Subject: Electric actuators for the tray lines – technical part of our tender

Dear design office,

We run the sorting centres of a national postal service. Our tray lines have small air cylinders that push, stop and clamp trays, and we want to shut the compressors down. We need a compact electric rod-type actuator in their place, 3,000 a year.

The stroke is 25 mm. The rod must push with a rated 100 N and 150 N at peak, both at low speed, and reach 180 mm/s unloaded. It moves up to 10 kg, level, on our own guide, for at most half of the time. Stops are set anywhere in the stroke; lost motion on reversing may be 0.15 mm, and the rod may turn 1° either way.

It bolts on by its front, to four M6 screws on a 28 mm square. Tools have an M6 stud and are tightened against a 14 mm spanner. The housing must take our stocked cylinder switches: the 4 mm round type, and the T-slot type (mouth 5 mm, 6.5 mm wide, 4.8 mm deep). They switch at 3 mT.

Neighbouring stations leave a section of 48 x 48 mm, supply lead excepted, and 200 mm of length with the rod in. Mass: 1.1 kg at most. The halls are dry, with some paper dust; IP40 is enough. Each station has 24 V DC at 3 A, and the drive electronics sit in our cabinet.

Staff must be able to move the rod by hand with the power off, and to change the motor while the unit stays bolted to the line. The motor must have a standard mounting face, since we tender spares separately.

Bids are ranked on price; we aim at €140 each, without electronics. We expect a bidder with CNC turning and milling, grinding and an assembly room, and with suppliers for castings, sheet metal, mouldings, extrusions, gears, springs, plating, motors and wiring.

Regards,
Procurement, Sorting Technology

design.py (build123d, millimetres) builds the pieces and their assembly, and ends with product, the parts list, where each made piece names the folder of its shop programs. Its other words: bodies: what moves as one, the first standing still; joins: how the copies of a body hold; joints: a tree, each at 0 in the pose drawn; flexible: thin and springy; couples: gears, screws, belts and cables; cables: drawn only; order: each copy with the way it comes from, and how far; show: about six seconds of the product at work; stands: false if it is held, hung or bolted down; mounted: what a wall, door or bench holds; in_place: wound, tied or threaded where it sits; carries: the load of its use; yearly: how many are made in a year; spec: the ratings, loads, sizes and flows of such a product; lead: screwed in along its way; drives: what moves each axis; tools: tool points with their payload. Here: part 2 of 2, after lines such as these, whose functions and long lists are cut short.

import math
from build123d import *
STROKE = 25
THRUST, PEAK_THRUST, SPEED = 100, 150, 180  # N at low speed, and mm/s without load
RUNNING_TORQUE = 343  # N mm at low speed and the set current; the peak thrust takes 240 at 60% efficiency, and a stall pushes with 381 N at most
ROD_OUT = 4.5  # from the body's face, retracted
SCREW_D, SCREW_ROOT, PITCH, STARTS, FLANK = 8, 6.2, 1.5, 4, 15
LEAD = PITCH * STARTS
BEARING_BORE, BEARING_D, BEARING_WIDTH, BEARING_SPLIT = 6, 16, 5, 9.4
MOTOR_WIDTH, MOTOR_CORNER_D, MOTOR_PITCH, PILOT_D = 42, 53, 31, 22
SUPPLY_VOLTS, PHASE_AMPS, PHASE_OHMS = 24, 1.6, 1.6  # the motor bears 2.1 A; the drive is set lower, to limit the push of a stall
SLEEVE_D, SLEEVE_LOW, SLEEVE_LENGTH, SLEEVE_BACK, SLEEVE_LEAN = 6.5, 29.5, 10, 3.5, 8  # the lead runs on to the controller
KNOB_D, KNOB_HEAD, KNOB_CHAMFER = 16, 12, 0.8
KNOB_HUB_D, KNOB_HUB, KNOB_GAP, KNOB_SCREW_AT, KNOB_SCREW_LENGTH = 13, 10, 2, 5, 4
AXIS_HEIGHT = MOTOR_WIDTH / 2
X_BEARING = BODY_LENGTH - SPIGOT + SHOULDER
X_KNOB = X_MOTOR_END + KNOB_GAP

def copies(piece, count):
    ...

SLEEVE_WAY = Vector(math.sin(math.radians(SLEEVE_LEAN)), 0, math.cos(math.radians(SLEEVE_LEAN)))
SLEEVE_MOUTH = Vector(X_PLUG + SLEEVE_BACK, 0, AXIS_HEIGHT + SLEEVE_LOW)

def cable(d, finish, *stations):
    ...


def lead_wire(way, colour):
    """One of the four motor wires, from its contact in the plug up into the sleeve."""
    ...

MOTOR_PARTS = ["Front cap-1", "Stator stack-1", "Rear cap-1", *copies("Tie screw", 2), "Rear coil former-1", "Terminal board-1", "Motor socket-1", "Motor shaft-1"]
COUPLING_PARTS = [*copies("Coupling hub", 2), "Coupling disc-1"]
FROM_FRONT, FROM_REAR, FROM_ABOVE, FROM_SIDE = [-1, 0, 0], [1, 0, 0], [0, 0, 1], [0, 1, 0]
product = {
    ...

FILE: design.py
    "joints": [
        {"name": "rod", "type": "slide", "on": "housing", "moves": "rod", "at": [0, 0, AXIS_HEIGHT], "axis": FROM_FRONT, "range": [0, STROKE]},
        {"name": "screw", "type": "hinge", "on": "housing", "moves": "spindle", "at": [X_BEARING + BEARING_WIDTH, 0, AXIS_HEIGHT], "axis": FROM_REAR},
    ],
    "couples": [{"follows": "screw", "drive": "rod", "ratio": 360 / LEAD, "between": ["Lead screw-1", "Screw nut-1"], "starts": STARTS}],
    # The screw does not lock itself: without current, a hanging load sinks.
    "drives": [{"joint": "rod", "by": ["Stator stack-1", "Motor shaft-1"], "rated": THRUST, "peak": PEAK_THRUST, "speed": SPEED, "brake": False}],
    "tools": [{"on": "Rod end-1", "at": [-ROD_OUT, 0, AXIS_HEIGHT], "payload_kg": 10}],  # level, on the user's guide
    # Supply: 24 V DC, 3 A, into the separate controller, whose two bridges are set to chop it to 1.6 A a phase.
    # Phase A: ways 1 and 4 of the lead and the motor's socket; phase B: ways 2 and 3. Wires AWG 24 and contacts bear 3 A.
    # There is no brake or encoder: the controller stops on cylinder switches, which the user clamps in the body's
    # slots over the piston's magnet, and its emergency stop cuts the 24 V of both bridges.
    "cables": [
        cable(SLEEVE_D, "black rubber", (SLEEVE_MOUTH, SLEEVE_WAY), (SLEEVE_MOUTH + SLEEVE_WAY * SLEEVE_LENGTH, SLEEVE_WAY)),
        *[lead_wire(way, colour) for way, colour in enumerate(("red", "orange", "black", "dark green"))],
    ],
    "order": [
        {"group": "motor", "steps": [
            {"put": MOTOR_PARTS},
            {"put": COUPLING_PARTS, "from": FROM_FRONT, "travel": 15},
            {"put": ["Coupling set screw-2"], "from": FROM_SIDE, "travel": 25},
            {"put": ["Knob-1"], "from": FROM_REAR, "travel": 20},
            {"put": ["Knob set screw-1"], "from": FROM_SIDE, "travel": 25}]},
        {"group": "screw", "steps": [
            {"put": ["Lead screw-1"]},
            {"put": ["Bearing spacer-1"], "from": FROM_REAR, "travel": 25},
            {"put": ["Screw bearing outer ring-1", "Screw bearing inner ring-1"], "from": FROM_REAR, "travel": 25},
            {"put": ["Screw bearing outer ring-2", "Screw bearing inner ring-2"], "from": FROM_REAR, "travel": 20},
            {"put": ["Bearing spacer-2"], "from": FROM_REAR, "travel": 15},
            {"put": ["Lock nut-1"], "from": FROM_REAR, "travel": 15}]},
        {"group": "rod", "steps": [
            {"put": ["Rod-1"]},
            {"put": ["Rod end-1"], "from": FROM_FRONT, "travel": 20},
            {"put": ["Bumper-1"], "from": FROM_REAR, "travel": 12}]},
        {"group": "piston", "steps": [
            {"put": ["Piston-1"]},
            {"put": ["Screw nut-1"], "from": FROM_FRONT, "travel": 22},
            {"put": ["Guide key-1"], "from": FROM_SIDE, "travel": 10},
            {"put": ["Guide key-2"], "from": [0, -1, 0], "travel": 10},
            {"put": ["Wear band-1"], "in_place": "opened"},
            {"put": ["Bumper-2"], "from": FROM_REAR, "travel": 5},
            {"put": ["Piston magnet-1"], "from": FROM_FRONT, "travel": 8},
            {"put": ["@rod"], "from": FROM_FRONT, "travel": 12}]},
        {"group": "drive", "steps": [
            {"put": ["Adapter-1"]},
            {"put": ["@screw"], "from": FROM_REAR, "travel": 80},
            {"put": ["Bearing retainer-1"], "from": FROM_REAR, "travel": 22},
            {"put": ["@piston"], "from": FROM_FRONT, "travel": 48, "lead": LEAD, "at": [0, 0, AXIS_HEIGHT]}]},
        {"group": "cover", "steps": [
            {"put": ["Rod cover-1"]},
            {"put": ["Rod bush-1"], "from": FROM_REAR, "travel": 12},
            {"put": ["Wiper-1"], "from": FROM_FRONT, "travel": 8}]},
        {"put": ["Body-1"]},
        {"put": ["@cover"], "from": FROM_FRONT, "travel": 15},
        {"put": ["Cover set screw-1"], "from": FROM_ABOVE, "travel": 15},
        {"put": ["@drive"], "from": FROM_REAR, "travel": 72},
        {"put": copies("Adapter bolt", 4), "from": FROM_REAR, "travel": 45},
        {"put": ["Motor plate-1"], "from": FROM_REAR, "travel": 10},
        {"put": copies("Plate screw", 4), "from": FROM_REAR, "travel": 16},
        {"put": ["@motor"], "from": FROM_REAR, "travel": 22},
        {"put": copies("Motor mounting screw", 2), "from": FROM_REAR, "travel": 90},
        {"put": ["Coupling set screw-1"], "from": FROM_ABOVE, "travel": 25},
        {"put": ["Stopper-1"], "from": FROM_ABOVE, "travel": 10},
        {"put": ["Motor plug-1"], "from": FROM_ABOVE, "travel": 10},
    ],
    "show": [
        {"move": {"rod": STROKE}, "seconds": 1.5},
        {"move": {"rod": 0}, "seconds": 1.2},
        {"move": {"rod": STROKE / 2}, "seconds": 0.8},
        {"move": {"rod": STROKE}, "seconds": 1.3, "steady": True},
        {"move": {"rod": 0}, "seconds": 1.2},
    ],
    "stands": False,
    "mounted": ["Body-1"],
    "carries": [{"on": ["Rod end-1"], "newtons": PEAK_THRUST, "way": FROM_REAR}],
    "spec": {
        "grams": 930,
        "size": [X_KNOB + KNOB_HUB + KNOB_HEAD + ROD_OUT, MOTOR_WIDTH, None],
        "volts": SUPPLY_VOLTS, "watts": 2 * PHASE_AMPS**2 * PHASE_OHMS, "ip": 40,
        "mates": [["Body-1", "holes 28"], ["Rod end-1", "M6"]],
        "work": [{"drive": "screw", "by": "motor", "out": "rod", "travel": STROKE, "newtons": PEAK_THRUST, "rated": RUNNING_TORQUE}],
        "loads": [{"on": "Rod end-1", "newtons": PEAK_THRUST, "way": FROM_REAR}],
    },
}
